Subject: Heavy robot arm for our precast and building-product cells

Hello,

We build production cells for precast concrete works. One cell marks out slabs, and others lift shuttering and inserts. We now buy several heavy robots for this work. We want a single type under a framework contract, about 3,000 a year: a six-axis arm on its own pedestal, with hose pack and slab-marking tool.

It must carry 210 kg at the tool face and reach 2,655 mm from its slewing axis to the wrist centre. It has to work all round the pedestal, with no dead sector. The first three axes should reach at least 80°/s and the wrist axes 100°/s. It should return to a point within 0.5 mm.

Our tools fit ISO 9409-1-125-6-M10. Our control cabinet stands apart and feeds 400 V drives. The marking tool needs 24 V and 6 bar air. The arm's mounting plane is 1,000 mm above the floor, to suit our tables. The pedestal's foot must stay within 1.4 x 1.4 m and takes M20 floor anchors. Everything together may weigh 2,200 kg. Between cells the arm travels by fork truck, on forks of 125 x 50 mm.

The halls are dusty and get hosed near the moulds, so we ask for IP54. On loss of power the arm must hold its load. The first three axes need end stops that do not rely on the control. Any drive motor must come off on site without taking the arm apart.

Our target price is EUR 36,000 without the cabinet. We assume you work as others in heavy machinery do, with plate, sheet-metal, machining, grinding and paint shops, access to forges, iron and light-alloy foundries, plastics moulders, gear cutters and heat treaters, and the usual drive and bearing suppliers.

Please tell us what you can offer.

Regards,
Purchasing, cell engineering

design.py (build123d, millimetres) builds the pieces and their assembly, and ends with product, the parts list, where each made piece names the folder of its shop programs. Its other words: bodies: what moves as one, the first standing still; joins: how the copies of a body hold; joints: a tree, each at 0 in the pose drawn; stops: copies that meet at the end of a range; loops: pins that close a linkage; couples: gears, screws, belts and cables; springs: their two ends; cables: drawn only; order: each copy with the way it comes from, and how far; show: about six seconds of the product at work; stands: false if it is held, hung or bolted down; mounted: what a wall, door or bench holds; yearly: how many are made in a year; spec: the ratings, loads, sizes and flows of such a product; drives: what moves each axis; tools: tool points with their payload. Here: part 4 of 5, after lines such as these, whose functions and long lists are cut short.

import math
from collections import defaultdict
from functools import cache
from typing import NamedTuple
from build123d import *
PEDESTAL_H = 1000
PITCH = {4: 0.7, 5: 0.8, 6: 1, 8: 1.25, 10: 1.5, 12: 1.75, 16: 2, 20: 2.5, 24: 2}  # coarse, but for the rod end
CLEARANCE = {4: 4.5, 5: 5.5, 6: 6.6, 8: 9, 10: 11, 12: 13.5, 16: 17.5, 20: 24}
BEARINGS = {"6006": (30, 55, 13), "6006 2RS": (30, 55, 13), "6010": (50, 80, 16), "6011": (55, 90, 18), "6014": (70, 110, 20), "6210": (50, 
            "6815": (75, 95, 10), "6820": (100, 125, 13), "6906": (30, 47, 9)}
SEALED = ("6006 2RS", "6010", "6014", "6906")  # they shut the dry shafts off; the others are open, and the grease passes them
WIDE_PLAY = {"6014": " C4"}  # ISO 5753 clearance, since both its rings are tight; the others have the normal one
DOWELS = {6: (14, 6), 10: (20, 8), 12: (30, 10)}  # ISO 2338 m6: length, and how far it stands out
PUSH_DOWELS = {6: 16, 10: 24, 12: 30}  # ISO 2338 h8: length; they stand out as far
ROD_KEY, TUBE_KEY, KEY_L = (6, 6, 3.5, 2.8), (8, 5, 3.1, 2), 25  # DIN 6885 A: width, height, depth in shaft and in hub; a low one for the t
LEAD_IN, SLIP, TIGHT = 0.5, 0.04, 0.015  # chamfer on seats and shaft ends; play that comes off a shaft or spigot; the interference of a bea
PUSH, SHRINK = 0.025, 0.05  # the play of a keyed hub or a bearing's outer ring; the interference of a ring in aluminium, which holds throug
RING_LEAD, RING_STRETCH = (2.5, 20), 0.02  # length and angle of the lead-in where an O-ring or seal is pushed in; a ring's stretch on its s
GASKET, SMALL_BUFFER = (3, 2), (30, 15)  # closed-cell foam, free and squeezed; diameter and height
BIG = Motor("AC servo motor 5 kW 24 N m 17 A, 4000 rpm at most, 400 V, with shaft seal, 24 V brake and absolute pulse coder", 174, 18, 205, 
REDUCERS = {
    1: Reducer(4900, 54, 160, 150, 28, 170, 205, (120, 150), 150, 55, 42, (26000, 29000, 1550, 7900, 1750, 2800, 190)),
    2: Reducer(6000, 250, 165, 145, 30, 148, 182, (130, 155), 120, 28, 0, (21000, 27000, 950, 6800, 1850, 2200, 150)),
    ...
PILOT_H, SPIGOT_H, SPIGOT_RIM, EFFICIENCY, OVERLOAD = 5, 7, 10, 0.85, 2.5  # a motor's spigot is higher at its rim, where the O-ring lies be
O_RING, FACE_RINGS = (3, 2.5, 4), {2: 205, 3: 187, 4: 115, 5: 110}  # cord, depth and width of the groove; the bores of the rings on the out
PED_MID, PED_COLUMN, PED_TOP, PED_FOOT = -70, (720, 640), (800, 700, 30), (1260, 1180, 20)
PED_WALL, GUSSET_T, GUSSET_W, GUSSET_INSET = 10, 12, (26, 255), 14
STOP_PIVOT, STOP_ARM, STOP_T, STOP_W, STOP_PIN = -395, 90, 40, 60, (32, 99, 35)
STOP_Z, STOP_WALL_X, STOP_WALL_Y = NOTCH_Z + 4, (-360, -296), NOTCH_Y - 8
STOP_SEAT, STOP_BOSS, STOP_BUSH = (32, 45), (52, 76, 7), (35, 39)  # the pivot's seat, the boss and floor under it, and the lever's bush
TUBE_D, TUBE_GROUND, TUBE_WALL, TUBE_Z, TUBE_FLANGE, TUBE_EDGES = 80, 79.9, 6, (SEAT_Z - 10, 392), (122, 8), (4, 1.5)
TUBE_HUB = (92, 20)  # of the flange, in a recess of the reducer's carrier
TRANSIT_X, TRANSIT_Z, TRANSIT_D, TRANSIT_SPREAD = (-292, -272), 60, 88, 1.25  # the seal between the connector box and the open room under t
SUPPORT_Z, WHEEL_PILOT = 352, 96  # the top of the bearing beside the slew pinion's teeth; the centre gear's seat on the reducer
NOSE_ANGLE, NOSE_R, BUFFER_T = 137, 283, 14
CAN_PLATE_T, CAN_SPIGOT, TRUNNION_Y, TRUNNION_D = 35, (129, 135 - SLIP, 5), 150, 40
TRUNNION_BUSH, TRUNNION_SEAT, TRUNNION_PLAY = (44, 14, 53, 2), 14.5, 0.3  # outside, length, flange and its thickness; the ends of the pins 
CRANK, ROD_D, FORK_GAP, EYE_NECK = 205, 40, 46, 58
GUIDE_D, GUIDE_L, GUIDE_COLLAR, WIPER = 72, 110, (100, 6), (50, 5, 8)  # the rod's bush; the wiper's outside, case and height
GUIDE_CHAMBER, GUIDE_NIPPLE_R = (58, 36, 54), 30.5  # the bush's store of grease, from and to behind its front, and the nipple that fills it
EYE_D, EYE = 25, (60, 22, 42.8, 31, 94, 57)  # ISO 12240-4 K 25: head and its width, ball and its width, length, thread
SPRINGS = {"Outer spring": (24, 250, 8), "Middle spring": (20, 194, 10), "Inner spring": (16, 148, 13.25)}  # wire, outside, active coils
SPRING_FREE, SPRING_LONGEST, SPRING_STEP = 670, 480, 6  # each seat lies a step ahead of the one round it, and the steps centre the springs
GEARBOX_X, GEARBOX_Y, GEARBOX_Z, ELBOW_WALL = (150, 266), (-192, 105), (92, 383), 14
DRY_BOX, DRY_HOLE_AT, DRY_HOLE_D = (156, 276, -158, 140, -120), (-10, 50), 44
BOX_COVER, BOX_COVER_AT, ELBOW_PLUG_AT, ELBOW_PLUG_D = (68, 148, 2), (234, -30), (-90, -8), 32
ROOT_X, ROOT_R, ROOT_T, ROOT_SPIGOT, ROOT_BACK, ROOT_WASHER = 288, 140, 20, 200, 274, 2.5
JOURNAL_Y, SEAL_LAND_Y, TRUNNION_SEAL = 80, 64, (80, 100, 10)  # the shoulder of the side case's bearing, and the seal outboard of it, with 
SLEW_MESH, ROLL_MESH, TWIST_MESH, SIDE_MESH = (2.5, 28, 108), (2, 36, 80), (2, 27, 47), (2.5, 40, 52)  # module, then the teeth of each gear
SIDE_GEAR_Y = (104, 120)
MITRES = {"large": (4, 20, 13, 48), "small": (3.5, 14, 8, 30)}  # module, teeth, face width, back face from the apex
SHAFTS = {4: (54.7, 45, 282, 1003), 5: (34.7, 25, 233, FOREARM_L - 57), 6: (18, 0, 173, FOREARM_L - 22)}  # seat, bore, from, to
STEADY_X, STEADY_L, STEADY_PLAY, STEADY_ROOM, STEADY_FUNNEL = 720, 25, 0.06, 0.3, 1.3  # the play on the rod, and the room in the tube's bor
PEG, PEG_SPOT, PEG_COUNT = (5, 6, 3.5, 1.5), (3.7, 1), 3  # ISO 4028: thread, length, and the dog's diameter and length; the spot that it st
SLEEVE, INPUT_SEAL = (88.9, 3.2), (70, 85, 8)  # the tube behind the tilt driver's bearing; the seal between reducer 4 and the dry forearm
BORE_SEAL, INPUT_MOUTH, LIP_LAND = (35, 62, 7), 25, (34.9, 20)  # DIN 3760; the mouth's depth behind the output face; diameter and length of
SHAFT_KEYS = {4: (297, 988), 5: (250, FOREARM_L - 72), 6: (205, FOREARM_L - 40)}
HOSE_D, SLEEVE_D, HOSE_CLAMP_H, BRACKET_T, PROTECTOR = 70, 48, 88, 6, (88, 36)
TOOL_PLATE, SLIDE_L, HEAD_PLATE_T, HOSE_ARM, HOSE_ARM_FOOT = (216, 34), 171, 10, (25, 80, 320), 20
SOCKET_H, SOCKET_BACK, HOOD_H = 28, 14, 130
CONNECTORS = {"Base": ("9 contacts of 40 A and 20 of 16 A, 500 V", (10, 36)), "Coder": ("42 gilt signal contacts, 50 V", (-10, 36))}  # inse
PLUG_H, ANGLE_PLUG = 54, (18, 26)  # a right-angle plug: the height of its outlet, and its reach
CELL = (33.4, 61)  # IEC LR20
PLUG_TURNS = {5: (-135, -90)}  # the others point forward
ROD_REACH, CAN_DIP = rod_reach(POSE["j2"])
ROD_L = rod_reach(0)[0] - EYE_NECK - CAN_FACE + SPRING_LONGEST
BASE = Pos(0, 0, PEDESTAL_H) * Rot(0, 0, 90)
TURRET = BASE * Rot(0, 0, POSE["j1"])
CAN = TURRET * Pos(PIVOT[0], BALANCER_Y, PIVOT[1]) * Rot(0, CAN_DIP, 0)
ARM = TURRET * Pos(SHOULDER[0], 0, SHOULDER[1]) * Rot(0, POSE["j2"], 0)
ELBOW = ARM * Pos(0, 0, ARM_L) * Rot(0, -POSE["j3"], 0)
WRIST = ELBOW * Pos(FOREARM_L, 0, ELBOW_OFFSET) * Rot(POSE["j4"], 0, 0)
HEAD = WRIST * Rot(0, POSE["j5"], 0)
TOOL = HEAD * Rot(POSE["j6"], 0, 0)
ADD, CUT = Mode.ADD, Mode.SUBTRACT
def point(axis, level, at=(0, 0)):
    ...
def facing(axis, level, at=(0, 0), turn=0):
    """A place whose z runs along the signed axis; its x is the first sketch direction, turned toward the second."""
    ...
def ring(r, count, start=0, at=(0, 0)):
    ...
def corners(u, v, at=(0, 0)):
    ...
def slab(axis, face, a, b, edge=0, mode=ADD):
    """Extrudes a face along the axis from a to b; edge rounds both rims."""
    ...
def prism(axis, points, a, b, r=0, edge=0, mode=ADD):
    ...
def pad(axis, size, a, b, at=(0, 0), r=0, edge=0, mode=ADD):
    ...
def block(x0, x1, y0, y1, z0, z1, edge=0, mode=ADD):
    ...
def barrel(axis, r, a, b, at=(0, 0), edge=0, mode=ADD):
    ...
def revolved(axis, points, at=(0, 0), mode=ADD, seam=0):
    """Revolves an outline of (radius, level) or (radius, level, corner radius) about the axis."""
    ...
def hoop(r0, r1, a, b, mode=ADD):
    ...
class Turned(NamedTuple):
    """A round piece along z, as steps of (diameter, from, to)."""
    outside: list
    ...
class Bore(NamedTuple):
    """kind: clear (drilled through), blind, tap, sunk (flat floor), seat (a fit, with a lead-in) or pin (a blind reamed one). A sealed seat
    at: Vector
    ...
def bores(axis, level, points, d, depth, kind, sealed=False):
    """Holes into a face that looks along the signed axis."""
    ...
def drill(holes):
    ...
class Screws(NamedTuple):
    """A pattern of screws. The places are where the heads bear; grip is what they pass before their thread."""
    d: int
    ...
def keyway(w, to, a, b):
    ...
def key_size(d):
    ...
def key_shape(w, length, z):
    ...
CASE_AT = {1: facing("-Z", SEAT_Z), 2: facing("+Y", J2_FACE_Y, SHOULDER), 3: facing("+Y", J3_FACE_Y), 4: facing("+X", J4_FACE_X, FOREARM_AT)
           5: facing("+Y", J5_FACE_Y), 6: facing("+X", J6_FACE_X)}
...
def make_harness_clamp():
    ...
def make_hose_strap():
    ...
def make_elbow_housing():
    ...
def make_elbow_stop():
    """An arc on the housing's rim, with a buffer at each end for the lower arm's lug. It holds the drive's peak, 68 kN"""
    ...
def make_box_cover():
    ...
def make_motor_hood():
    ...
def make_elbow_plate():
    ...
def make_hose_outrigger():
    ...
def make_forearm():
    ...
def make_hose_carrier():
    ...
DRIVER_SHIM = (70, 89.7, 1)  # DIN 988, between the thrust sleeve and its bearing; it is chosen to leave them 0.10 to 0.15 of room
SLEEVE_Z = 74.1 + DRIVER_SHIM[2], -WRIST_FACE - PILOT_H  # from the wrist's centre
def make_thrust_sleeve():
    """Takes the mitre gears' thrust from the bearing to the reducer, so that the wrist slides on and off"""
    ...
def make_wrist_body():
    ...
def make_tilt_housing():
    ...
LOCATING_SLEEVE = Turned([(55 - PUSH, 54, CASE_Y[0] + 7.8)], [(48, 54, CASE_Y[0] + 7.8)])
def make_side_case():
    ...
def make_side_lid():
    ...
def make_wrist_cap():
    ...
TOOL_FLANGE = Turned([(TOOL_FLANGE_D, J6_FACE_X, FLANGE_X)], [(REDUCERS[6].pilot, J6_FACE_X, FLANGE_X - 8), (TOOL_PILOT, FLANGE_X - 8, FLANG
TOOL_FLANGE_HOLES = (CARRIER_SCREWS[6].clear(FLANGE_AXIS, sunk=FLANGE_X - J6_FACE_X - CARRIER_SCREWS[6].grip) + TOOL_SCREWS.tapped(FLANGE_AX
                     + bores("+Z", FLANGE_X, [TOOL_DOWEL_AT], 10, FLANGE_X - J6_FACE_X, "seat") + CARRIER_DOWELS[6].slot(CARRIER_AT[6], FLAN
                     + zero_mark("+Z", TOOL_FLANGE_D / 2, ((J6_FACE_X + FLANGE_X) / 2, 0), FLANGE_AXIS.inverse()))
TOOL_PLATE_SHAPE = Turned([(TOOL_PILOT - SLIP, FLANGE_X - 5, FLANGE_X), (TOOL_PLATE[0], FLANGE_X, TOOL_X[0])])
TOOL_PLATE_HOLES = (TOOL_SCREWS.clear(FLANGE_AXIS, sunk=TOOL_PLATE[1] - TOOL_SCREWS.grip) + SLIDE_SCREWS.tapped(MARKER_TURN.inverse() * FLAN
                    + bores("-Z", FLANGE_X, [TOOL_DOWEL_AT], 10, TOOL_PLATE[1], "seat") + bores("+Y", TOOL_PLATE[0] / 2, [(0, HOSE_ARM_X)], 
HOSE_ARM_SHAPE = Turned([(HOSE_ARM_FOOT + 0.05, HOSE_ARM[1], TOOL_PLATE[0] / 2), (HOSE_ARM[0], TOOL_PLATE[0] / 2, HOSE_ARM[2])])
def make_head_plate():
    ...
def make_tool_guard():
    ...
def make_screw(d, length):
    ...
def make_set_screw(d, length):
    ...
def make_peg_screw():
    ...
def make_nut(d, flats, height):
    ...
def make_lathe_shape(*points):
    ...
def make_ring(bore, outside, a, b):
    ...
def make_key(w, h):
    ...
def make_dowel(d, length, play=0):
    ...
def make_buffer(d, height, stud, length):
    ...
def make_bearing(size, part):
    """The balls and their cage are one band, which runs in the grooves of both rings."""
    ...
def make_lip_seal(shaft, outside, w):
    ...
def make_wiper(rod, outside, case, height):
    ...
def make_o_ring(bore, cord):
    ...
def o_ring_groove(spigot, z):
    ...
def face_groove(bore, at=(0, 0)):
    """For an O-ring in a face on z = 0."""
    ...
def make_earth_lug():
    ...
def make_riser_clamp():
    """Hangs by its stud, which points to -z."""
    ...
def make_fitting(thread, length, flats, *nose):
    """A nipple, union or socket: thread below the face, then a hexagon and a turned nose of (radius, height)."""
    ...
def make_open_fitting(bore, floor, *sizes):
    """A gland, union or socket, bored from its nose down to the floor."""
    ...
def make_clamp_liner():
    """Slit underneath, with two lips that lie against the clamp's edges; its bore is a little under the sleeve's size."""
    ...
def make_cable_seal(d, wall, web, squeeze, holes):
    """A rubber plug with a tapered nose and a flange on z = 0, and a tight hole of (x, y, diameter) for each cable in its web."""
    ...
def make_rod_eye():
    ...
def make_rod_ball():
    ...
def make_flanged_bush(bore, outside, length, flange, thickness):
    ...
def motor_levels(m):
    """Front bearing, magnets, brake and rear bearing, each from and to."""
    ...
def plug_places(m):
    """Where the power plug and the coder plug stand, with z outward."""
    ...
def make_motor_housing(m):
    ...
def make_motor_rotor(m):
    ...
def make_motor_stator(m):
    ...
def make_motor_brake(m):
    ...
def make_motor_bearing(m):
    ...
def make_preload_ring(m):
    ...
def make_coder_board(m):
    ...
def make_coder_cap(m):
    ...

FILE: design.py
def make_plug(m, r):
    """Straight on the large motors, a right angle on the small ones."""
    with BuildPart() as part:
        if m is BIG:
            revolved("Z", [(0, 0), (r, 0), (r, 12), (r + 3, 12), (r + 3, 28), (r - 1, 28), (r - 1, 44), (r - 6, PLUG_H), (0, PLUG_H)])
        else:
            barrel("Z", r + 1, 0, ANGLE_PLUG[0] + r + 2, edge=2)
            barrel("X", r - 2, 0, ANGLE_PLUG[1], (0, ANGLE_PLUG[0]), edge=1)
    return part.part


# ---------------------------------------------------------------- bought: reducers; z leaves the output face, and their teeth are left off
def reducer_levels(r):
    """Seal, front bearing, two discs, rear bearing and planet gears, each from and to."""
    top, room, shares = -r.head_t - 1, r.length - r.head_t - 5, (0, 0.08, 0.28, 0.45, 0.62, 0.82, 1)
    return [(top - room * b + 0.2, top - room * a - 0.2) for a, b in zip(shares, shares[1:])]


def reducer_radii(r):
    """The case's bore, the carrier's journal, the circle of the cranks and a crank."""
    return 0.88 * r.body_r, 0.76 * r.body_r, (r.input_r + 0.88 * r.body_r) / 2 - 0.5, 0.09 * r.body_r


def collar(r, play=0):
    """Where the input's own bearing lies, in the carrier's rear plate."""
    a, b = reducer_levels(r)[4]
    return a + 1.5 - play, b - 1.5 + play


def case_ring(n):
    """The level of the O-ring on the case's spigot."""
    front, back = REDUCERS[n].flange
    return 4.5 - front if n == 5 else -back - 5


def make_reducer_case(n):
    r, bore = REDUCERS[n], reducer_radii(REDUCERS[n])[0]
    front, back, body = -min(r.head_t + 1, r.flange[0]), -r.length, r.body_r - SLIP / 2
    nose = [(r.head_r + 1, -r.head_t - 1), (r.head_r + 1, front), (r.flange_r - 2, front), (r.flange_r, front - 2)] if n == 4 else [(bore, front), (body, front), (body, -r.flange[0]), (r.flange_r, -r.flange[0])]
    with BuildPart() as part:
        revolved("Z", [*nose, (r.flange_r, -r.flange[1]), (body, -r.flange[1]), (body, back), (r.input_r + 11, back), (r.input_r + 11, back + 1), (r.input_r + 1, back + 1),
                       (r.input_r + 1, back + 3), (bore, back + 3), *[(bore, -r.head_t - 1)] * (n == 4)])
        if n < 6:
            o_ring_groove(2 * r.body_r, case_ring(n))
        if n == 4:
            hoop(r.flange_r - 4, r.flange_r + 1, -r.flange[1] + 8, -r.flange[1] + 20, CUT)
            hoop(INPUT_SEAL[1] / 2, INPUT_SEAL[1] / 2 + 6, back - INPUT_SEAL[2], back + 2)
        drill(CASE_SCREWS[n].clear(CASE_AT[n], sunk=r.flange[1] - r.flange[0] - CASE_SCREWS[n].grip if n == 4 else 0) + CASE_DOWELS[n].tight(CASE_AT[n], "sunk"))
        drill(case_threads(n) + [Bore(at.position, -at.z_axis.direction, 4, r.flange_r - bore + 1, "clear") for at, _ in REDUCER_PORTS.get(n, [])])
    return part.part


def case_threads(n):
    return CAP_SCREWS.nuts(CASE_AT[n]) if n == 5 else [Bore(at.position, -at.z_axis.direction, thread, 12, "sunk") for at, thread in REDUCER_PORTS.get(n, [])]


def carrier_threads(n):
    return CARRIER_SCREWS[n].nuts(CARRIER_AT[n]) + (TUBE_SCREWS.nuts(CARRIER_AT[n]) if n == 1 else [])


def make_reducer_carrier(n):
    r, (seal, front, first, second, rear, planets) = REDUCERS[n], reducer_levels(REDUCERS[n])
    bore, journal, circle, crank = reducer_radii(r)
    pilot = r.pilot / 2 - SLIP / 2
    with BuildPart() as part:
        revolved("Z", [(r.bore_r, PILOT_H), (pilot - LEAD_IN, PILOT_H), (pilot, PILOT_H - LEAD_IN), (pilot, 0), (r.head_r - 1, 0), (r.head_r - 1, -r.head_t), (journal, -r.head_t), (journal, front[0]),
                       (r.input_r + 1.5, front[0]), (r.input_r + 1.5, -r.head_t), (r.bore_r, -r.head_t)])
        hoop(r.input_r + 1, journal, *rear)
        hoop(0.1, r.input_r + 3, *collar(r, 0.1), CUT)
        for at in ring(circle, 3, 60):
            barrel("Z", 1.3 * crank, rear[1], front[0], at)
        if n == 1:
            barrel("Z", TUBE_HUB[0] / 2, PILOT_H - TUBE_HUB[1] - 1, PILOT_H, mode=CUT)
            port, way = (CARRIER_AT[n].inverse() * SUMP_PORT).position, SUMP_BORES[0] / 2  # the outlet, from the discs and from the floor of the room round the tube
            barrel("Z", way, front[0], 0, (port.X, port.Y), mode=CUT)
            add(Solid.make_cylinder(way - 1, port.length - r.input_r + 1, Plane((port.X, port.Y, -r.head_t - way), z_dir=-port)), mode=CUT)
            face_groove(SUMP_RING, (port.X, port.Y))
        if n == 5:
            barrel("Z", 39, -9, PILOT_H, mode=CUT)
        if n in GREASE_AT:  # the grease port
            port = (CARRIER_AT[n].inverse() * Pos(point("Y", 0, GREASE_AT[n][0]))).position
            barrel("Z", 4, front[0], 0, (port.X, port.Y), mode=CUT)
        if n in FACE_RINGS:
            face_groove(FACE_RINGS[n])
        drill(carrier_threads(n) + CARRIER_DOWELS[n].tight(CARRIER_AT[n], "sunk") + bores("+Z", front[1], ring(circle, 3), 2 * crank + 0.1, front[1] - rear[0], "clear"))
    return part.part


def make_reducer_disc(n):
    """Lies 1 mm off centre, on the cranks' eccentrics."""
    r, (bore, journal, circle, crank) = REDUCERS[n], reducer_radii(REDUCERS[n])
    level = reducer_levels(r)[2]
    half = (level[1] - level[0]) / 2
    with BuildPart() as part:
        hoop(r.input_r + 2.5, bore - 1.2, -half, half)
        drill(bores("+Z", half, ring(circle, 3), 2 * crank + 4.1, 2 * half, "clear") + bores("+Z", half, ring(circle, 3, 60), 2.6 * crank + 4, 2 * half, "clear"))
    return part.part


def make_reducer_crank(n):
    r, (seal, front, first, second, rear, planets) = REDUCERS[n], reducer_levels(REDUCERS[n])
    circle, crank = reducer_radii(r)[2:]
    with BuildPart() as part:
        barrel("Z", crank, planets[1], front[1])
        barrel("Z", crank + 2, *first, (1, 0))
        barrel("Z", crank + 2, *second, (-1, 0))
        barrel("Z", circle - r.input_r - 0.2, *planets)
    return part.part


def make_reducer_ring(n, level):
    """The oil seal or a main bearing, from z = 0."""
    bore, journal = reducer_radii(REDUCERS[n])[:2]
    a, b = reducer_levels(REDUCERS[n])[level]
    if level:
        return make_ring(2 * journal + 0.1, 2 * bore, 0, b - a)
    return make_lathe_shape((journal + 1.5, b - a), (bore, b - a), (bore, 0), (bore - 1.5, 0), (bore - 1.5, 0.6 * (b - a)), (journal + 2.5, 0.6 * (b - a)), (journal + 1, 0), (journal - 0.3, 0.2 * (b - a)))

def make_reducer_input(n):
    r, top = REDUCERS[n], collar(REDUCERS[n])[1]
    with BuildPart() as part:
        hoop(r.input_r - 1, r.input_r + 2.9, *collar(r))
        if n == 1:  # a sleeve, with the flange and spigot for the centre gear
            hoop(r.bore_r, r.input_r, -r.length - 1, top)
            hoop(r.bore_r, 72, -r.length - 10, -r.length - 1)
            Turned([(WHEEL_PILOT - PUSH, -r.length - 15, -r.length - 9)], [(2 * r.bore_r, -r.length - 15, -r.length - 9)]).revolve()
            drill(WHEEL_SCREWS.nuts(CASE_AT[1], 9))
        elif n in (2, 3):  # an input gear, bored for the motor's shaft
            face = (CASE_AT[n].inverse() * MOTOR_AT[n]).position.Z
            barrel("Z", r.input_r, face + SPIGOT_H + 1, top)
            barrel("Z", BIG.shaft / 2, face, face + BIG.shaft_l + 1, mode=CUT)
            keyway(BIG.key_w, BIG.shaft / 2 + 3.3, face, face + BIG.shaft_l + 1)
        elif n == 4:  # a keyed sleeve for the roll tube, with the bore seal's seat
            ends, floor = (-r.length - INPUT_SEAL[2] - 2, -INPUT_MOUTH), -INPUT_MOUTH - BORE_SEAL[2]
            Turned([(2 * r.input_r, *ends)], [(ROLL_D, ends[0], floor), (BORE_SEAL[1], floor, ends[1])]).revolve()
            keyway(*keyed(ROLL_D), *ends)
        else:  # a keyed shaft for a mitre gear
            d, a, b, key = (TILT_D, top - 1, 23, 8) if n == 5 else (18, -83, -r.length + 2, -65.5)
            w, h, depth, _ = key_size(d)
            barrel("Z", r.input_r, -r.length + 1, top)
            Turned([(d - PUSH, a, b)]).revolve()
            slab("X", key_shape(w, KEY_L, key), 0, d / 2 + h - depth)
    return part.part


# ---------------------------------------------------------------- bought: connectors, battery, clamps and the tool's units
def make_socket(size, holes, code=None):
    """A bulkhead housing with its insert; the size is its body's. A coding pin lets only its own plug on, and one way round."""
    with BuildPart() as part:
        pad("Z", (2 * holes[0] + 11, 2 * holes[1] + 11), 0, 4, r=4)
        pad("Z", size, 4, SOCKET_H, r=5, edge=1)
        pad("Z", (size[0] - 7, size[1] - 7), -SOCKET_BACK, 0, r=3)
        if code:
            barrel("Z", 2, SOCKET_H - 1, SOCKET_H + 10, code)
        drill(bores("+Z", 4, corners(*holes), CLEARANCE[4], 4, "clear"))
    return part.part


def make_plug_hood(code):
    with BuildPart() as part:
        prism("X", [(-46, SOCKET_H), (46, SOCKET_H), (46, 62), (24, 92), (-24, 92), (-46, 62)], -21, 21, r=5, edge=3)
        revolved("Z", [(0, 90), (15, 90), (15, 102), (19, 102), (19, 118), (13, HOOD_H), (0, HOOD_H)])
        for x in (-23, 21):  # locking lever
            block(x, x + 2, -40, 40, SOCKET_H + 4, SOCKET_H + 16)
        barrel("Z", 2.2, SOCKET_H, SOCKET_H + 11, code, mode=CUT)
    return part.part


def make_battery_holder():
    with BuildPart() as part:
        pad("Z", (104, 94), 0, 4, r=6)
        pad("Z", (76, 76), -44, 0, r=4)
        drill(bores("+Z", 4, corners(18, 18), CELL[0] + 1.2, 45, "sunk") + bores("+Z", 4, [(-46, 0), (46, 0), *HOLDER_SPOTS], CLEARANCE[4], 4, "clear"))
    return part.part


def make_battery_cap():
    with BuildPart() as part:
        prism("Z", [(x, y) for x, y in ((52, 12), (44, 45), (-44, 45), (-52, 12), (-52, -12), (-44, -45), (44, -45), (52, -12))], 4, 30, r=5)
        pad("Z", (74, 74), 4, CELL[1] - 41, r=8, mode=CUT)
        for y in (-22, 22):
            pad("Z", (70, 4), 30, 33, (0, y))
        drill(bores("+Z", 30, [(-46, 0), (46, 0)], CLEARANCE[4], 26, "clear") + bores("-Z", 4, HOLDER_SPOTS, 8, 5, "sunk"))
    return part.part


def make_hose_clamp():
    with BuildPart() as part:
        pad("Z", (76, 50), 0, 10, r=6)
        prism("X", [(-22, 8), (22, 8), (44, 44), (-44, 44)], -14, 14)
        revolved("X", [(37, -17), (56, -17, 3), (56, -13), (68, -11, 4), (68, -3), (63, -3), (63, 3), (68, 3), (68, 11, 4), (56, 13), (56, 17, 3), (37, 17)], (0, HOSE_CLAMP_H), seam=270)
        for y in (-68, 68):  # hinge and latch
            block(-12, 12, y - 8, y + 8, HOSE_CLAMP_H - 12, HOSE_CLAMP_H + 12, edge=3)
        drill(bores("+Z", 10, [(-28, 0), (28, 0)], CLEARANCE[6], 10, "clear"))
    return part.part


def make_hose_protector():
    """Its rib lies in a groove of the corrugated hose."""
    (d, width), bore = PROTECTOR, HOSE_D / 2
    return make_lathe_shape((bore, -width / 2), (d / 2, -width / 2, 6), (d / 2, width / 2, 6), (bore, width / 2), (bore, 1), (bore - 1, 1), (bore - 1, -1), (bore, -1))


def gland_places(name):
    """On the box's walls, with z outward."""
    w, h, _ = BOXES[name][1]
    return [facing(wall, w / 2 - 2 if wall == "+X" else 2 - h / 2, at) for wall, *at in GLANDS[name]]


def make_box(name):
    """Stands on its back, with z out of the lid."""
    w, h, depth = BOXES[name][1]
    with BuildPart() as part:
        pad("Z", (w - 4, h - 4), 0, depth - 18, r=6)
        pad("Z", (w, h), depth - 18, depth, r=8, edge=2)
        pad("Z", (w - 10, h - 10), 3, depth - 3, r=4, mode=CUT)
        pad("Z", (w - 30, 35), 3, 45)  # terminals on a rail
        pad("Z", (w - 20, h + 2 * BOX_LUG + 18), 0, 4, r=4)
        for at in gland_places(name):
            add(at * make_lathe_shape((0, -1), (10, -1), (10, GLAND_H - 5), (7, GLAND_H), (0, GLAND_H)))
            drill([Bore((at * Pos(0, 0, GLAND_H)).position, -at.z_axis.direction, 9, GLAND_H + 5, "clear")])
        if name == "Switch box":
            pad("Z", (70, 78), depth - 1, depth + 48, (-24, 0), r=5, edge=2)
        drill(bores("+Z", 4, corners(w / 2 - 20, h / 2 + BOX_LUG), CLEARANCE[6], 4, "clear"))
    return part.part


def make_air_filter():
    with BuildPart() as part:
        pad("Z", (92, 24), 0, 4, r=4)
        block(-24, 24, -36, 14, 3, 84, edge=2)
        revolved("Y", [(0, -30), (19, -30), (19, -112, 10), (5, -124), (5, -134), (0, -134)], (0, 60))
        barrel("Z", 20, 80, 100, (0, -11), edge=2)
        barrel("X", 4, -FILTER_PORT[0], FILTER_PORT[0], FILTER_PORT[1:], mode=CUT)
        drill(bores("+Z", 4, [(-36, 0), (36, 0)], CLEARANCE[6], 4, "clear"))
    return part.part


TUBE_CLAMP_THREADS = HOSE_SCREWS["tool"].nuts()
SLIDE_THREADS = HEAD_PLATE_SCREWS.nuts() + GUARD_SCREWS.nuts()


def make_tube_clamp():
    with BuildPart() as part:
        x, z = HOSE_ARM_X, HOSE_ARM[2] - 36
        block(x - 78, x + 36, -25, 25, z - 32, z + 32, edge=5)
        barrel("Z", HOSE_ARM[0] / 2, z - 33, z + 33, (x, 0), mode=CUT)
        block(x, x + 37, -1, 1, z - 33, z + 33, mode=CUT)
        for shift in (-16, 16):
            barrel("Y", 7, 25, 32, (x + 24, z + shift))
        drill(TUBE_CLAMP_THREADS)
    return part.part


def make_tool_slide():
    with BuildPart() as part:
        revolved("X", [(0, TOOL_X[0]), (TOOL_PLATE[0] / 2, TOOL_X[0]), (TOOL_PLATE[0] / 2, TOOL_X[0] + 12), (78, TOOL_X[0] + 12), (78, TOOL_X[1] - 30), (74, TOOL_X[1] - 30), (74, TOOL_X[1]), (0, TOOL_X[1])])
        block(TOOL_X[0] + 60, TOOL_X[1] - 36, 50, 80, -28, 54)
        barrel("X", 48, TOOL_X[0] + 14, TOOL_X[1] - 22, mode=CUT)
        drill(SLIDE_SCREWS.clear() + SLIDE_THREADS)
    return part.part


def make_marking_head():
    x = TOOL_X[2]
    with BuildPart() as part:
        block(x, x + 70, -82, 82, 20, 212, edge=3)
        block(x + 66, x + 84, -36, 36, 24, 132, edge=3)
        block(x + 80, x + 102, -40, 40, -105, 50, edge=3)
        drill(MARKER_SCREWS.nuts())
    return part.part


def make_valve_block():
    x = TOOL_X[2]
    with BuildPart() as part:
        block(x, x + 26, -72, 72, -158, -46, edge=2)
        for z in (-140, -102, -64):
            block(x + 24, x + 62, -62, 62, z - 15, z + 15, edge=3)
            barrel("Y", 8, 70, 84, (x + 13, z))
        drill(VALVE_SCREWS.nuts())
    return part.part


# ================================================================ the pieces
YELLOW, GREY, BLACK, WHITE = "#f2cf1d paint", "#55595c paint", "#17171a paint", "#e8e8e4 plastic"
PIECES, SHAPES = {}, {}


def made(name, material, finish, maker, *sizes, folder=None):
    PIECES[name] = {"folder": folder or name.lower().replace(" ", "_"), "material": material, "finish": finish}
    SHAPES[name] = maker, sizes


def bought(name, what, finish, maker, *sizes, **facts):
    PIECES[name] = {"bought": what, "finish": finish, **facts}
    SHAPES[name] = maker, sizes
    return name


def male(d, length, pitch=None, start=(0, 0, 0), along=(0, 0, -1)):
    return [{"male": True, "d": d, "pitch": pitch or PITCH[d], "from": xyz(start), "to": xyz(Vector(start) + Vector(along) * length)}]


def female(holes):
    return [{"male": False, "d": h.d, "pitch": PITCH[h.d], "from": xyz(h.at), "to": xyz(h.at + h.along * h.depth)} for h in holes]


def xyz(v):
    return [round(c, 4) + 0.0 for c in v]


MILD, STRUCTURAL, IRON, ALLOY, GEAR_STEEL = "mild steel S235", "structural steel S355", "ductile iron", "aluminium A356", "case-hardening steel 16MnCr5"
made("Pedestal foot", MILD, BLACK, make_pedestal_foot)
made("Long wall", MILD, BLACK, make_pedestal_wall, PED_COLUMN[0])
made("Short wall", MILD, BLACK, make_pedestal_wall, PED_COLUMN[1] - 2 * PED_WALL)
made("Gusset", MILD, BLACK, make_gusset)
made("Pedestal top", MILD, BLACK, make_pedestal_top)
made("Box plate", MILD, BLACK, make_box_plate)
made("Base", "cast iron", GREY, make_base)
made("Connector plate", MILD, GREY, make_connector_plate)
made("Gland plate", MILD, GREY, make_gland_plate)
made("Clamp bar", MILD, "zinc steel", make_clamp_bar)
for title in GASKETS:
    made(title, "foam", "black rubber", make_gasket, title)
made("Stop pivot", "alloy steel 42CrMo4", "blackened steel", make_stop_pivot)
made("Stop lever", STRUCTURAL, GREY, make_stop_lever)
made("Stop pin", "alloy steel 42CrMo4", "zinc steel", make_round, STOP_PIN_SHAPE)
made("Stop dog", STRUCTURAL, YELLOW, make_stop_dog)
made("Cable tube", MILD, "steel", make_cable_tube)
made("Tube flange", MILD, "steel", make_round, TUBE_FLANGE_SHAPE, TUBE_SCREWS.clear())
made("Turret", IRON, YELLOW, make_turret)
made("Harness shield", MILD, YELLOW, make_harness_shield)
made("Fork pocket", STRUCTURAL, BLACK, make_fork_pocket)
made("Balancer can", IRON, YELLOW, make_balancer_can)
made("Can plate", IRON, YELLOW, make_can_plate)
made("Can cover", MILD, YELLOW, make_can_cover)
made("Guide bush", "phosphor bronze", "bronze", make_guide_bush)
made("Balancer rod", "hardened shaft steel", "chrome", make_balancer_rod)
made("Spring disc", IRON, "cast iron", make_spring_disc)
made("Trunnion pin", "alloy steel 42CrMo4", "blackened steel", make_round, TRUNNION_PIN, TRUNNION_HOLES)
made("Rod pin", "alloy steel 42CrMo4", "blackened steel", make_round, ROD_PIN, ROD_PIN_HOLES)
made("Lower arm", IRON, YELLOW, make_lower_arm)
made("Cable cover", MILD, YELLOW, make_cable_cover)
made("Harness clamp", MILD, YELLOW, make_harness_clamp)
made("Hose strap", MILD, BLACK, make_hose_strap)
made("Elbow housing", ALLOY, YELLOW, make_elbow_housing)
made("Elbow stop", STRUCTURAL, YELLOW, make_elbow_stop)
made("Box cover", MILD, YELLOW, make_box_cover)
made("Motor hood", MILD, YELLOW, make_motor_hood)
made("Elbow plate", MILD, YELLOW, make_elbow_plate)
made("Hose outrigger", MILD, BLACK, make_hose_outrigger)
made("Forearm", ALLOY, YELLOW, make_forearm)
made("Hose carrier", MILD, BLACK, make_hose_carrier)
made("Cross shaft", "alloy steel 42CrMo4", "steel", make_cross_shaft)
made("Wrist body", IRON, YELLOW, make_wrist_body)
made("Steady bush", "sintered bronze", "bronze", make_steady_bush)
made("Thrust sleeve", "aluminium 6061-T6", "aluminium", make_thrust_sleeve)
made("Tilt housing", IRON, YELLOW, make_tilt_housing)
made("Side case", IRON, YELLOW, make_side_case)
made("Locating sleeve", "steel C45", "steel", make_round, LOCATING_SLEEVE)
made("Side lid", ALLOY, YELLOW, make_side_lid)
made("Wrist cap", ALLOY, YELLOW, make_wrist_cap)
made("Tool flange", "steel C45", "blackened steel", make_round, TOOL_FLANGE, TOOL_FLANGE_HOLES)
made("Tool plate", "aluminium 6061-T6", BLACK, make_round, TOOL_PLATE_SHAPE, TOOL_PLATE_HOLES)
made("Hose arm", "stainless steel 304", "stainless steel", make_round, HOSE_ARM_SHAPE)
made("Head plate", "aluminium 6061-T6", BLACK, make_head_plate)
made("Tool guard", MILD, GREY, make_tool_guard)
DRIVE_SHAFTS = {4: "Roll tube", 5: "Tilt tube", 6: "Twist rod"}
for number, title in DRIVE_SHAFTS.items():
    made(title, "steel C45", "steel", make_drive_shaft, number)
for title in GEARS:
    made(title, GEAR_STEEL, "steel", make_gear, title)
for title in MITRES:
    made(f"{title.capitalize()} mitre gear", GEAR_STEEL, "steel", make_mitre, title)
for title in SPRINGS:
    made(title, "spring steel", "blackened steel", make_spring, title)

bought("Key", "parallel key DIN 6885-1 A 6 x 6 x 25", "steel", make_key, *ROD_KEY[:2], material="steel")
bought("Tube key", "parallel key DIN 6885-3 A 8 x 5 x 25", "steel", make_key, *TUBE_KEY[:2], material="steel")
bought("Root washer", "ISO7089 M12", "blackened steel", make_ring, 13, 24, 0, ROOT_WASHER)  # 300 HV
bought("Pinion washer", "shaft end washer 13 x 42 x 4", "blackened steel", make_ring, 13, 42, 0, PINION_SCREW.grip, material="steel")
bought("Foot washer", "ISO7089 M20", "zinc steel", make_ring, 21, 37, 0, 3)
bought("End washer", "shaft end washer 6.4 x 24 x 2", "zinc steel", make_ring, 6.4, 24, 0, 2, material="steel")
for size, (dowel_l, _) in DOWELS.items():
    bought(f"Dowel {size}", f"ISO2338 {size}x{dowel_l}", "steel", make_dowel, size, dowel_l)
for size, dowel_l in PUSH_DOWELS.items():
    bought(f"Push dowel {size}", f"parallel pin ISO 2338 {size} h8 x {dowel_l}", "steel", make_dowel, size, dowel_l, PUSH, material="steel")
bought("Buffer", "rubber buffer 50 x 14 with M10 stud", "black rubber", make_buffer, 50, BUFFER_T, 10, 14, material="rubber", grams=60, threads=male(10, 14))
bought("Small buffer", "polyurethane buffer 30 x 15 with M8 stud", "black rubber", make_buffer, *SMALL_BUFFER, 8, 12, material="rubber", grams=25, threads=male(8, 12))
for title, colour in (("Grease nipple", YELLOW), ("Pin nipple", "zinc steel")):
    bought(title, "grease nipple DIN 71412 M10", colour, make_fitting, 10, 10, 11, (3, 5), (2.4, 9), (3.3, 11), (2, 14), material="steel", threads=male(10, 10))
bought("Grease plug", "ISO4026 M12x10", YELLOW, make_set_screw, 12, 10)  # set with thread sealant
bought("Drain plug", "ISO4026 M16x16", "zinc steel", make_set_screw, SUMP_PLUG, SUMP_PLUG)  # set with thread sealant
bought("Guide nipple", "grease nipple DIN 71412 M6", "zinc steel", make_fitting, 6, 5.5, 7, (2.8, 3), (2.4, 6), (3.3, 8), (2, 10.5), material="steel", threads=male(6, 5.5))
bought("Rod wiper", "metal-cased rod wiper 40 x 50 x 5/8 NBR", "black rubber", make_wiper, ROD_D, *WIPER, material="rubber NBR")
bought("Stop bush", "PTFE-lined wrapped bush ISO 3547 35 x 39 x 40", "bronze", make_ring, STOP_BUSH[0] + SLIP, STOP_BUSH[1] + SLIP, 0, STOP_T, material="bronze")
bought("Peg screw", "dog point set screw ISO 4028 M5 x 6, with locking patch", "blackened steel", make_peg_screw, material="steel", threads=male(PEG[0], PEG[1] - PEG[3]))
bought("Reducer plug", "ISO4026 M8x8", "zinc steel", make_set_screw, 8, 8)
bought("Trunnion bush", "flanged wrapped bush ISO 3547 40 x 44 x 16", "bronze", make_flanged_bush, TRUNNION_D + SLIP, TRUNNION_BUSH[0] + SLIP, *TRUNNION_BUSH[1:], material="bronze")
bought("Mitre shim", "shim ring DIN 988 75 x 95 x 1, chosen for the backlash", "steel", make_ring, 75, 95, 0, 1, material="steel")
bought("Driver shim", "shim ring DIN 988 70 x 90 x 1, chosen for the end play", "steel", make_ring, *DRIVER_SHIM[:2], 0, DRIVER_SHIM[2], material="steel")
bought("Elbow grommet", "push-in membrane grommet 44 EPDM, pierced for four lines", "black rubber", make_cable_seal, DRY_HOLE_D, ELBOW_WALL, 3, 0.5, lambda: GROMMET_HOLES, material="rubber EPDM")
bought("Cable transit", "slit multi-cable seal 88 EPDM, IP65", "black rubber", make_cable_seal, TRANSIT_D, TRANSIT_X[1] - TRANSIT_X[0], 23, 2.2, lambda: TRANSIT_HOLES, material="rubber EPDM")
bought("Clamp liner", "slit rubber insert 54 x 47 x 44 for pipe clamps", "black rubber", make_clamp_liner, material="rubber EPDM")
bought("Blank plug", "push-in sealing plug 32", WHITE, make_lathe_shape, (0, -8), (ELBOW_PLUG_D / 2 - 0.5, -8), (ELBOW_PLUG_D / 2 + 1.5, -4), (ELBOW_PLUG_D / 2 + 1.5, 0), (19, 0), (19, 3, 2), (0, 3), material="TPE")
bought("Cable gland", "cable gland M20 x 1.5", "#c9c9c4 plastic", make_open_fitting, 9.2, -12, 20, 12, 24, (11, 6), (11, 22), (8, 28), material="PA6", threads=male(20, 12, 1.5))
bought("Gland nut", "lock nut M20 x 1.5", "#c9c9c4 plastic", make_nut, 20, 26, 6, material="PA6", threads=[{"male": False, "d": 20, "pitch": 1.5, "from": [0, 0, 0], "to": [0, 0, 6]}])
bought("Riser clamp", "pipe clamp 68 with EPDM lining and M8 stud", "zinc steel", make_riser_clamp, material="steel", grams=110, threads=male(8, 10))
bought("Earth lug", "ring terminal M6 for 6 mm2, with toothed face", "copper", make_earth_lug, material="copper")
bought("Rod nut", "thin nut ISO 8675 M24 x 2", "zinc steel", make_nut, 24, 36, 12, material="steel", threads=female(bores("-Z", 0, [(0, 0)], 24, 12, "tap")))
bought("Rod eye", "heavy rod end ISO 12240-4 K 25, M24 x 2, maintenance-free", "zinc steel", make_rod_eye, material="steel", threads=male(24, EYE[5], start=(EYE[5] - EYE[4], 0, 0), along=(-1, 0, 0)))
bought("Rod eye ball", PIECES["Rod eye"]["bought"], "steel", make_rod_ball, material="steel")
bought("Tube seal", "radial shaft seal 80 x 110 x 10 NBR", "black rubber", make_lip_seal, TUBE_D, 110, 10, material="rubber NBR")
bought("Input seal", "radial shaft seal 70 x 85 x 8 FKM", "black rubber", make_lip_seal, *INPUT_SEAL, material="rubber FKM")
bought("Bore seal", "radial shaft seal 35 x 62 x 7 FKM", "black rubber", make_lip_seal, *BORE_SEAL, material="rubber FKM")
bought("Trunnion seal", "radial shaft seal 80 x 100 x 10 NBR", "black rubber", make_lip_seal, *TRUNNION_SEAL, material="rubber NBR")
for title, (insert, coding) in CONNECTORS.items():
    connector = f"coded heavy-duty connector size 16 B with earth contact, {insert}"
    bought(f"{title} socket", connector, "#a9abad paint", make_socket, (40, 89), (16, 51.5), coding, material="aluminium", grams=330)
    bought(f"{title} plug", connector, "#a9abad paint", make_plug_hood, coding, material="aluminium", grams=420)
bought("Elbow socket", "heavy-duty connector size 6 B with cap, 24 V", "#8b8e91 paint", make_socket, (57, 40), (35, 16), material="aluminium", grams=190)
bought("Battery holder", "holder for four D cells, 6 V, with cap and 0.5 A fuse", "black plastic", make_battery_holder, material="ABS")
bought("Battery cap", PIECES["Battery holder"]["bought"], "black plastic", make_battery_cap, material="ABS")
bought("Battery cell", "alkaline D cell LR20 1.5 V", "steel", make_lathe_shape, (0, 0), (CELL[0] / 2, 0), (CELL[0] / 2, CELL[1] - 1.5), (4.5, CELL[1] - 1.5), (4.5, CELL[1]), (0, CELL[1]), material="steel", grams=140)
bought("Air union", "bulkhead air union M12, 10 bar", "chrome", make_open_fitting, 6, -16, 12, 16, 22, (9, 8), (9, 20), (6, 20), (6, 30), material="brass", threads=male(12, 16))
bought("Union nut", "ISO4035 M12", "zinc steel", make_nut, 12, 18, 6)
bought("User socket", "round bulkhead socket M25, 24 poles 24 V", "chrome", make_open_fitting, 22, 26, 25, 18, 46, (21, 10), (21, 30), (17, 30), (17, 44), material="brass", grams=320, threads=male(25, 18, 1.5))
bought("Socket nut", "lock nut M25 x 1.5", "chrome", make_nut, 25, 32, 5, material="brass", threads=[{"male": False, "d": 25, "pitch": 1.5, "from": [0, 0, 0], "to": [0, 0, 5]}])
bought("Hose clamp", "hinged system clamp for 70 mm corrugated hose", "black plastic", make_hose_clamp, material="PA6")
bought("Hose protector", "snap-on protector ring for 70 mm corrugated hose", "black plastic", make_hose_protector, material="PA6")
bought("Air filter", "filter regulator G1/4, 10 bar", "#c9c9c4 plastic", make_air_filter, material="aluminium", grams=520)
bought("Tube clamp", "tube clamp 25 with its two screws", "aluminium", make_tube_clamp, material="aluminium", threads=female(TUBE_CLAMP_THREADS))
bought("Tool slide", "flanged height compensator for the marking head", BLACK, make_tool_slide, material="aluminium", grams=6200, threads=female(SLIDE_THREADS))
bought("Marking head", "drop-on-demand marking head 24 V 60 W with ink cartridge", BLACK, make_marking_head, material="aluminium", grams=4800, threads=female(MARKER_SCREWS.nuts()))
bought("Valve block", "valve block, three solenoid valves 24 V 3 W", "#55595c plastic", make_valve_block, material="aluminium", grams=1900, threads=female(VALVE_SCREWS.nuts()))
for title, (_, (box_w, box_h, box_d)) in BOXES.items():
    bought(title, f"terminal box {box_w} x {box_h} x {box_d} IP66 with cable glands, 24 V", WHITE, make_box, title, material="PC")

# ================================================================ where they go, and in which order
FRAMES = dict(base=BASE, turret=TURRET, can=CAN, rod=CAN, arm=ARM, elbow=ELBOW, wrist=WRIST, head=HEAD, tool=TOOL)
PLACES, BODIES, JOINS = defaultdict(list), defaultdict(list, base=[]), []
UP, DOWN, ALONG_X, ALONG_Y = (0, 0, 1), (0, 0, -1), (1, 0, 0), (0, 1, 0)


def put(name, body, *places):
    """Gives the names of the new copies."""
    copies = [f"{name}-{len(PLACES[name]) + k + 1}" for k in range(len(places))]
    PLACES[name] += places
    BODIES[body] += copies
    return copies


def turned(frame, way):
    return (frame * Pos(way)).position - frame.position


def step(copies, frame, way, travel):
    return {"put": copies, "from": xyz(turned(frame, way)), "travel": travel}


def fit(name, body, way=UP, travel=60, at=None, joined=()):
    """One piece, or several side by side. Without a place it lies in its link's frame; the way is in the piece's own."""
    places = at if isinstance(at, list) else [at or FRAMES[body]]
    copies = put(name, body, *places)
    JOINS.extend([copy, other, how] for copy in copies for other, how in joined)
    return step(copies, places[0], way, travel)


def last(name):
    return f"{name}-{len(PLACES[name])}"


def pressed(name):
    return [(last(name), "press")]


def drive_in(pattern, body, frame=None):
    d, length, kind = pattern.d, pattern.length, pattern.kind
    standard, maker = ("ISO4026", make_set_screw) if kind == "Set screw" else ("ISO4762", make_screw)
    name = bought(f"{kind} M{d}x{length}", f"{standard} M{d}x{length}", YELLOW if kind == "Painted screw" else "blackened steel", maker, d, length)
    return fit(name, body, UP, length + 12, [(frame or FRAMES[body]) * p for p in pattern.places])


def pin(dowel, body, host):
    name, how = ("Push dowel", "glue") if dowel.pushed else ("Dowel", "press")
    return fit(f"{name} {dowel.d}", body, UP, dowel.buried + DOWELS[dowel.d][1], FRAMES[body] * dowel.place * Pos(0, 0, -dowel.buried), [(host, how)])


def singly(together):
    """For a ring of screws round something: each comes by itself."""
    return [together | {"put": [copy]} for copy in together["put"]]


def group(name, steps, frame, way, travel):
    return [{"group": name, "steps": steps}, step(["@" + name], frame, way, travel)]


def bearing(size, at, inner, outer, way, travel, shaft=None, cage=None):
    """The place is one side of it; the inner ring is pressed on the shaft named."""
    bore, outside, w = BEARINGS[size]
    what = f"ball bearing {size[:4]}{'-2RS' if size in SEALED else ' open'}{WIDE_PLAY.get(size, '')}, {bore} x {outside} x {w}"
    parts = {"inner ring": inner, "outer ring": outer, "cage": cage or outer}
    copies = [put(bought(f"Bearing {size} {part}", what, "steel", make_bearing, size, part, material="steel"), body, at)[0] for part, body in parts.items()]
    if shaft:
        JOINS.append([copies[0], last(shaft), "press"])
    return step(copies, at, way, travel)


def seated(size, housing):
    """An outer ring is pushed in by hand with retaining compound, so that no force passes the balls. The aluminium forearm is warmed, and shrinks onto its ring."""
    JOINS.append([last(f"Bearing {size} outer ring"), housing, "press" if size == "6014" else "glue"])


def o_ring_kind(free, fitted):
    name = f"{free}x{O_RING[0]}"
    return bought("O-ring " + name, "ORING " + name, "black rubber", make_o_ring, fitted, O_RING[0])


def face_ring(bore, body, at):
    """The place lies on the face that holds its groove."""
    return fit(o_ring_kind(bore, bore), body, UP, 20, at * Pos(0, 0, O_RING[0] / 2 - O_RING[1]))


def spigot_ring(spigot, body, at, level):
    """The stock size under its groove's. It is stretched into it, for which "opened" is the nearest word"""
    floor, steps = spigot - 2 * O_RING[1], 5 if spigot > 150 else 1
    return fit(o_ring_kind(steps * round(floor * (1 - RING_STRETCH) / steps), floor), body, at=at * Pos(0, 0, level)) | {"in_place": "opened"}


def reducer(n, case, carrier, rotor, phase=None):
    """The unit with its dowels and seals: the case, the carrier and the input turn with the three bodies named."""
    r, at, out = REDUCERS[n], FRAMES[case] * CASE_AT[n], FRAMES[carrier] * CARRIER_AT[n]
    seal, front, first, second, rear, _ = reducer_levels(r)
    what = f"{'hollow ' * (n in (1, 4))}cycloidal reducer {r.torque} N m, {r.ratio}:1, {2 * r.flange_r} across"
    parts = [("case", case, [at], make_reducer_case, (n,), case_threads(n)),
             ("carrier", carrier, [out], make_reducer_carrier, (n,), carrier_threads(n)),
             ("input", rotor, [phase or at], make_reducer_input, (n,), WHEEL_SCREWS.nuts(CASE_AT[1], 9) if n == 1 else []),
             ("disc", carrier, [out * Pos(x, 0, sum(level) / 2) for x, level in ((1, first), (-1, second))], make_reducer_disc, (n,), []),
             ("crank", carrier, [out * Pos(*p) for p in ring(reducer_radii(r)[2], 3)], make_reducer_crank, (n,), []),
             ("main bearing", case, [at * Pos(0, 0, level[0]) for level in (front, rear)], make_reducer_ring, (n, 1), []),
             ("seal", case, [at * Pos(0, 0, seal[0])], make_reducer_ring, (n, 0), [])]
    copies = []
    for (part, body, places, maker, sizes, holes), grams in zip(parts, r.grams):
        finish, material = {"case": ("blackened steel", "steel"), "seal": ("black rubber", "rubber NBR")}.get(part, ("steel", "steel"))
        name = bought(f"Axis {n} reducer {part}", what, finish, maker, *sizes, material=material, grams=grams, **({"threads": female(holes)} if holes else {}))
        copies += put(name, body, *places)
    steps = [{"put": copies}, pin(CASE_DOWELS[n], case, copies[0]), pin(CARRIER_DOWELS[n], carrier, copies[1])]
    steps += [fit("Pin nipple", case, UP, 20, at * port) if thread == 10 else fit("Reducer plug", case, UP, 20, at * port) for port, thread in REDUCER_PORTS.get(n, [])]
    if n == 4:
        steps.append(fit("Input seal", case, UP, 20, at * Pos(0, 0, -r.length) * Rot(180, 0, 0), [(copies[0], "press")]))
        steps.append(fit("Bore seal", rotor, DOWN, 50, at * Pos(0, 0, -INPUT_MOUTH) * Rot(180, 0, 0), [(copies[2], "press")]))
    if n < 6:
        steps.append(spigot_ring(2 * r.body_r, case, at, case_ring(n)))
    if n in FACE_RINGS:
        steps.append(face_ring(FACE_RINGS[n], carrier, out))
    return steps


MOTOR_PARTS, OUTLETS = {}, {}


def motor(n, link, phase=None, pinion=None, cages=()):
    """The motor with its O-ring and pinion, pushed into its seat and screwed fast."""
    m, at, rotor = MOTORS[n], FRAMES[link] * MOTOR_AT[n], f"rotor {n}"
    front, _, _, rear = motor_levels(m)
    size, plugs = "Main" if m is BIG else "Wrist", [p * Rot(0, 0, turn) for p, turn in zip(plug_places(m), PLUG_TURNS.get(n, (0, 0)))]
    (first, second), seat = [*cages, link, link][:2], at * Pos(0, 0, front[1] - 14)
    parts = [("housing", [(link, at)], make_motor_housing, (m,), BLACK, "aluminium"), ("stator", [(link, at)], make_motor_stator, (m,), "copper", "steel"),
             ("rotor", [(rotor, phase or at)], make_motor_rotor, (m,), "steel", "steel"), ("brake", [(link, at)], make_motor_brake, (m,), "zinc steel", "steel"),
             ("bearing", [(first, seat), (link, at * Pos(0, 0, rear[0]))], make_motor_bearing, (m,), "steel", "steel"),
             ("preload ring", [(second if n == 6 else first, seat)], make_preload_ring, (m,), "steel", "steel"), ("coder board", [(link, at)], make_coder_board, (m,), "#1d6b35 plastic", "FR4"),
             ("coder cap", [(link, at)], make_coder_cap, (m,), "#c8202a plastic", "PA6-GF30"),
             ("power plug", [(link, at * plugs[0])], make_plug, (m, 17 if m is BIG else 13), "black plastic", "aluminium"),
             ("coder plug", [(link, at * plugs[1])], make_plug, (m, 11), "black plastic", "aluminium")]
    threads = {"rotor": {"threads": female(PINION_SCREW.nuts())}} if m is BIG else {}
    copies = [put(bought(f"{size} motor {part}", m.name, finish, maker, *sizes, material=material, grams=grams, **threads.get(part, {})), body, place)[0]
              for (part, places, maker, sizes, finish, material), grams in zip(parts, m.grams) for body, place in places]
    MOTOR_PARTS[n] = [copies[1], copies[2]]
    mouth, outward = ((0, 0, PLUG_H), UP) if m is BIG else ((ANGLE_PLUG[1], 0, ANGLE_PLUG[0]), (1, 0, 0))
    OUTLETS[n] = [((MOTOR_AT[n] * p * Pos(mouth)).position, turned(MOTOR_AT[n] * p, outward)) for p in plugs]
    steps = [{"put": copies}, spigot_ring(m.spigot, link, at, SPIGOT_RIM / 2)]
    if n == 1:  # a screw in the shaft's end holds the long pinion up. The bearing beside its teeth floats in the turret, and lifts out with the motor
        hub = [{"put": put(pinion, rotor, phase)}, bearing("6011", phase * Pos(0, 0, SUPPORT), rotor, link, DOWN, SUPPORT, pinion)]
        steps += group("slew pinion", hub, phase, UP, m.shaft_l) + [drive_in(GEARS[pinion].grub, rotor, phase)]
        steps += [fit("Pinion washer", rotor, UP, 110, phase * Pos(0, 0, m.shaft_l)), drive_in(PINION_SCREW, rotor, phase) | {"travel": 130}]
    elif pinion:
        steps += [fit(pinion, rotor, UP, m.shaft_l, phase), drive_in(GEARS[pinion].grub, rotor, phase)]
    return group(f"motor {n}", steps, at, DOWN, 190 if n == 1 else 110) + [drive_in(MOTOR_SCREWS[n], link)]


def meshed(wheel, pinion, wheel_teeth, pinion_teeth):
    """The pinion's place, turned so that its teeth stand in the wheel's gaps."""
    z, x = pinion.z_axis.direction, wheel.x_axis.direction
    line = pinion.position - wheel.position
    line -= z * line.dot(z)
    behind = math.degrees(math.atan2(x.cross(line).dot(z), x.dot(line)))
    return Plane(pinion.position, -line, z).location * Rot(0, 0, (180 + behind * wheel_teeth) / pinion_teeth)


def mitred(first, toward, size):
    """The place of the mate of a mitre gear; toward runs from the apex to the mate."""
    z, x = first.z_axis.direction, first.x_axis.direction
    ahead = math.degrees(math.atan2(toward.cross(x).dot(z), toward.dot(x)))
    return Plane(first.position, z, toward).location * Rot(0, 0, 180 / MITRES[size][1] - ahead)


def keys(shaft, body, at, d, levels):
    return fit("Key" if key_size(d) == ROD_KEY else "Tube key", body, (1, 0, 0), 10, [at * Pos(d / 2 - key_size(d)[2], 0, z) for z in levels], pressed(shaft))


def mitre(size, body, at, way):
    return [fit(f"{size.capitalize()} mitre gear", body, way, 70, at), drive_in(MITRE_GRUBS[size], body, at)]


def pedestal():
    foot, (long, short) = BASE * Pos(PED_MID, 0, -PEDESTAL_H), PED_COLUMN
    steps = [{"put": put("Pedestal foot", "base", foot)}]
    for turn, name, half in ((0, "Long wall", short / 2), (180, "Long wall", short / 2), (90, "Short wall", long / 2), (270, "Short wall", long / 2)):
        side, across = foot * Rot(0, 0, turn) * Pos(0, -half, PED_FOOT[2]), (long + short) / 2 - half
        seams = [(c, "weld") for c in ["Pedestal foot-1"] + ["Long wall-1", "Long wall-2"] * (name == "Short wall")]
        steps.append(fit(name, "base", (0, 0, 1), 40, side * Pos(0, PED_WALL, 0) * Rot(90, 0, 0), seams))
        ribs = [side * Pos(x, 0, 0) * Rot(0, 0, -90) * Rot(90, 0, 0) for x in (GUSSET_INSET - across, across - GUSSET_INSET)]
        steps.append(fit("Gusset", "base", (1, 0, 0), 40, ribs, [("Pedestal foot-1", "weld"), (last(name), "weld")]))
    steps.append(fit("Pedestal top", "base", joined=[(wall, "weld") for wall in ("Long wall-1", "Long wall-2", "Short wall-1", "Short wall-2")]))
    return steps + [fit("Box plate", "base", (0, -1, 0), joined=[("Pedestal top-1", "weld")]), *[pin(dowel, "base", "Pedestal top-1") for dowel in FOOT_DOWELS]]


def greased(link):
    frame = FRAMES[link]
    return [fit("Grease nipple", link, UP, 20, frame * at) for at, _ in NIPPLES[link]] + [fit("Grease plug", link, UP, 20, frame * at * Pos(0, 0, -1)) for at, _ in DRAINS[link]]


def axis_1():
    """Built upside down, from the turret to the base."""
    drive = reducer(1, "turret", "base", "centre gear", TURRET * CASE_AT[1])
    drive += [fit("Centre gear", "centre gear", at=TURRET), drive_in(WHEEL_SCREWS, "centre gear", TURRET), bearing("6820", TURRET * Pos(0, 0, 332), "centre gear", "turret", UP, 20, "Centre gear")]
    steps = [{"put": put("Turret", "turret", TURRET)}, fit("Tube seal", "turret", DOWN, 90, TURRET * Pos(0, 0, 347), pressed("Turret"))]
    steps += group("axis 1 reducer", drive, TURRET, DOWN, 80) + [drive_in(CASE_SCREWS[1], "turret")]
    tube = [{"put": put("Cable tube", "base", BASE)}, fit("Tube flange", "base", DOWN, 40, joined=pressed("Cable tube"))]
    steps += [*group("cable tube", tube, BASE, DOWN, 290), drive_in(TUBE_SCREWS, "base"), face_ring(SUMP_RING, "base", BASE * SUMP_PORT * Rot(180, 0, 0))]
    steps += [fit("Base", "base", DOWN, 170), drive_in(CARRIER_SCREWS[1], "base"), fit("Drain plug", "base", UP, 30, BASE * SUMP_OUTLET * Pos(0, 0, -1)), *greased("turret")]
    seated("6820", "Turret-1")
    lever, washers = BASE * Pos(STOP_PIVOT, 0, STOP_Z + 0.1), singly(fit("Foot washer", "base", at=[BASE * p * Pos(0, 0, -3) for p in FOOT_BOLTS.places]))
    bolts = [{"put": [copy], "path": [[0, 0, 125], xyz(turned(BASE, (0, math.copysign(160, at.position.Y), 0)))]} for copy, at in zip(drive_in(FOOT_BOLTS, "base")["put"], FOOT_BOLTS.places)]
    stop = [{"put": put("Stop lever", "stop lever", lever)}, fit("Stop bush", "stop lever", at=lever, joined=pressed("Stop lever")),
            fit("Stop pin", "stop lever", at=lever * Pos(STOP_ARM, 0, 0), joined=pressed("Stop lever"))]
    return (group("axis 1", steps, BASE, UP, 100) + washers + bolts + group("stop lever", stop, BASE, UP, 60)
            + [fit("Stop pivot", "base", UP, 90, lever * Pos(0, 0, -0.1), pressed("Base")), fit("Stop dog", "turret", (1, 0, 0)), drive_in(DOG_SCREWS, "turret")]
            + motor(1, "turret", meshed(TURRET, TURRET * MOTOR_AT[1], *SLEW_MESH[:0:-1]), "Slew pinion"))


def axis_2():
    steps = [fit("Buffer", "turret", UP, 20, TURRET * BUFFER_AT), fit("Small buffer", "turret", UP, 20, [TURRET * at for at in REAR_BUFFER_AT])]
    steps += group("axis 2 reducer", reducer(2, "turret", "arm", "rotor 2", ROTOR_AT[2]), TURRET, (0, 1, 0), 80) + [drive_in(CASE_SCREWS[2], "turret")]
    steps += [fit("Lower arm", "arm", (0, 1, 0), 360), drive_in(CARRIER_SCREWS[2], "arm"), fit("Grease nipple", "arm", at=[ARM * facing("+Y", y, at) for at, y in GREASE_AT.values()])]
    return steps + motor(2, "turret")


def balancer():
    """The springs are shut in under a press."""
    rod, eye = CAN * facing("+X", ROD_REACH - EYE_NECK - ROD_L), CAN * Pos(ROD_REACH, 0, 0) * Rot(90, 0, 0)
    piston = [{"put": put("Balancer rod", "rod", rod)}, fit("Spring disc", "rod", DOWN, 30, rod), drive_in(DISC_SCREW, "rod", rod)]
    end = [{"put": put("Rod eye", "rod", eye) + put("Rod eye ball", "arm", eye)}, fit("Rod nut", "rod", DOWN, 50, rod * Pos(0, 0, ROD_L))]
    steps = [{"put": put("Balancer can", "can", CAN)}]
    steps += [fit("Trunnion bush", "can", UP, 30, CAN * facing(side + "Y", y), pressed("Balancer can")) for side, y in (("+", TRUNNION_Y), ("-", -TRUNNION_Y))]
    steps += group("balancer piston", piston, rod, UP, 460) + [fit(name, "rod", UP, 540, rod * Pos(0, 0, k * SPRING_STEP)) for k, name in enumerate(SPRINGS)]
    steps += [fit("Can plate", "can", (1, 0, 0), 200), drive_in(CAN_SCREWS, "can"), fit("Guide bush", "can", UP, 260, CAN * CAN_AXIS), drive_in(BUSH_SCREWS, "can"),
              fit("Rod wiper", "can", UP, 160, CAN * CAN_AXIS * Pos(0, 0, GUIDE_FRONT - WIPER[1]), pressed("Guide bush")), fit("Guide nipple", "can", UP, 20, CAN * CAN_AXIS * Pos(0, GUIDE_NIPPLE_R, GUIDE_FRONT)),
              *group("rod end", end, CAN, (1, 0, 0), 50), fit("Can cover", "can", (-1, 0, 0)), drive_in(CAN_COVER_SCREWS, "can")]
    steps = group("balancer", steps, CAN, (-1, 0, 0), 700)
    for at, pattern in zip(TRUNNION_AT, TRUNNION_SCREWS):
        steps += [fit("Trunnion pin", "turret", UP, 70, TURRET * at), drive_in(pattern, "turret"), fit("Pin nipple", "turret", UP, 20, TURRET * at * Pos(0, 0, PIN_CAP)), drive_in(PULLER_SCREWS, "turret", TURRET * at)]
    return steps + [fit("Rod pin", "arm", UP, 160, ARM * ROD_PIN_AT), drive_in(ROD_PIN_SCREWS, "arm")]


def cross_shaft(body, at, housing):
    steps = [{"put": put("Cross shaft", body, at)}, keys("Cross shaft", body, at, 18, CROSS_KEYS), *mitre("small", body, at, DOWN)]
    hub = [steps.pop(2), bearing("6006", at * Pos(0, 0, 41), body, housing, UP, 20, "Small mitre gear")]
    hub[0] = {"put": hub[0]["put"]}
    return steps[:2] + group(body + " mitre", hub, at, DOWN, 40) + steps[2:]


def side_wheel(name, body, at, housing, seat, cage=None):
    steps = [{"put": put(name, body, at)}, bearing("6006", at * Pos(0, 0, 88), body, housing, DOWN, 20, name, cage)]
    seated("6006", seat)
    end = at * Pos(0, 0, SIDE_GEAR_Y[1])
    return group(name.lower(), steps, at, UP, 60) + [fit("End washer", body, UP, 20, end), drive_in(Screws(6, 12, 2, [Pos(0, 0, 2)]), body, end)]


def forearm():
    """Three shafts in one another: the outer two go in from the elbow's end, the inner one from the wrist's."""
    axis, driver = ELBOW * SHAFT_AT, WRIST * facing("-X", 0)
    steps = [{"put": put("Forearm", "elbow", ELBOW)}]
    for n, wheel, size, level, outer, seat in ((4, "Roll wheel", "6014", 274, "elbow", "Forearm-1"), (5, "Tilt wheel", "6010", 230, "shaft 4", "Roll wheel-1")):
        body, name = f"shaft {n}", DRIVE_SHAFTS[n]
        hub = [{"put": put(wheel, body, axis)}, bearing(size, axis * Pos(0, 0, level), body, outer, UP, 50, wheel)]
        seated(size, seat)
        levels = SHAFT_KEYS[n] if n == 4 else SHAFT_KEYS[n][:1]
        shaft = [{"put": put(name, body, axis)}, keys(name, body, axis, SHAFTS[n][0], levels), *group(wheel.lower(), hub, axis, DOWN, 50), drive_in(GEARS[wheel].grub, body, axis)]
        if n == 5:
            shaft += [fit("Steady bush", body, UP, 530, axis * Pos(0, 0, STEADY_X)), *[fit("Peg screw", body, UP, 20, axis * at) for at in PEG_AT]]
        steps += group(name.lower(), shaft, axis, DOWN, 1050)
    steps += group("axis 4 reducer", reducer(4, "elbow", "wrist", "shaft 4"), axis, UP, 300) + [drive_in(CASE_SCREWS[4], "elbow")]
    steps.append(keys("Tilt tube", "shaft 5", axis, TILT_D, SHAFT_KEYS[5][1:]))  # once the tube is through the bore seal
    steps += [fit("Thrust sleeve", "wrist", DOWN, 200, driver), fit("Driver shim", "wrist", DOWN, 40, driver * Pos(0, 0, SLEEVE_Z[0] - DRIVER_SHIM[2]))]
    gear, grub = mitre("large", "shaft 5", driver, DOWN)
    hub = [{"put": gear["put"]}, bearing("6210", driver * Pos(0, 0, 54), "shaft 5", "wrist", UP, 40, "Large mitre gear")]
    steps += group("tilt driver", hub, driver, DOWN, 50) + [grub | {"travel": 40}]
    gear, grub = mitre("small", "shaft 6", driver, DOWN)
    hub = [{"put": gear["put"]}, bearing("6906", driver * Pos(0, 0, 41), "shaft 6", "shaft 5", UP, 30, "Small mitre gear", "shaft 6 cage")]
    seated("6906", last("Large mitre gear"))
    rod = [{"put": put("Twist rod", "shaft 6", axis)}, keys("Twist rod", "shaft 6", axis, SHAFTS[6][0], SHAFT_KEYS[6][1:]), *group("twist driver", hub, driver, DOWN, 50), grub]
    rear_key = {"put": keys("Twist rod", "shaft 6", axis, SHAFTS[6][0], SHAFT_KEYS[6][:1])["put"], "path": [xyz(turned(axis, way)) for way in ((6, 0, 0), (0, 0, -60))]}  # once the rod is through the bush
    hub = [{"put": put("Twist wheel", "shaft 6", axis)}, bearing("6006 2RS", axis * Pos(0, 0, 204), "shaft 6", "shaft 5", UP, 40, "Twist wheel")]
    seated("6006 2RS", "Tilt wheel-1")
    return steps + group("twist rod", rod, axis, UP, 1120) + [rear_key] + group("twist wheel", hub, axis, DOWN, 80) + [drive_in(GEARS["Twist wheel"].grub, "shaft 6", axis)]
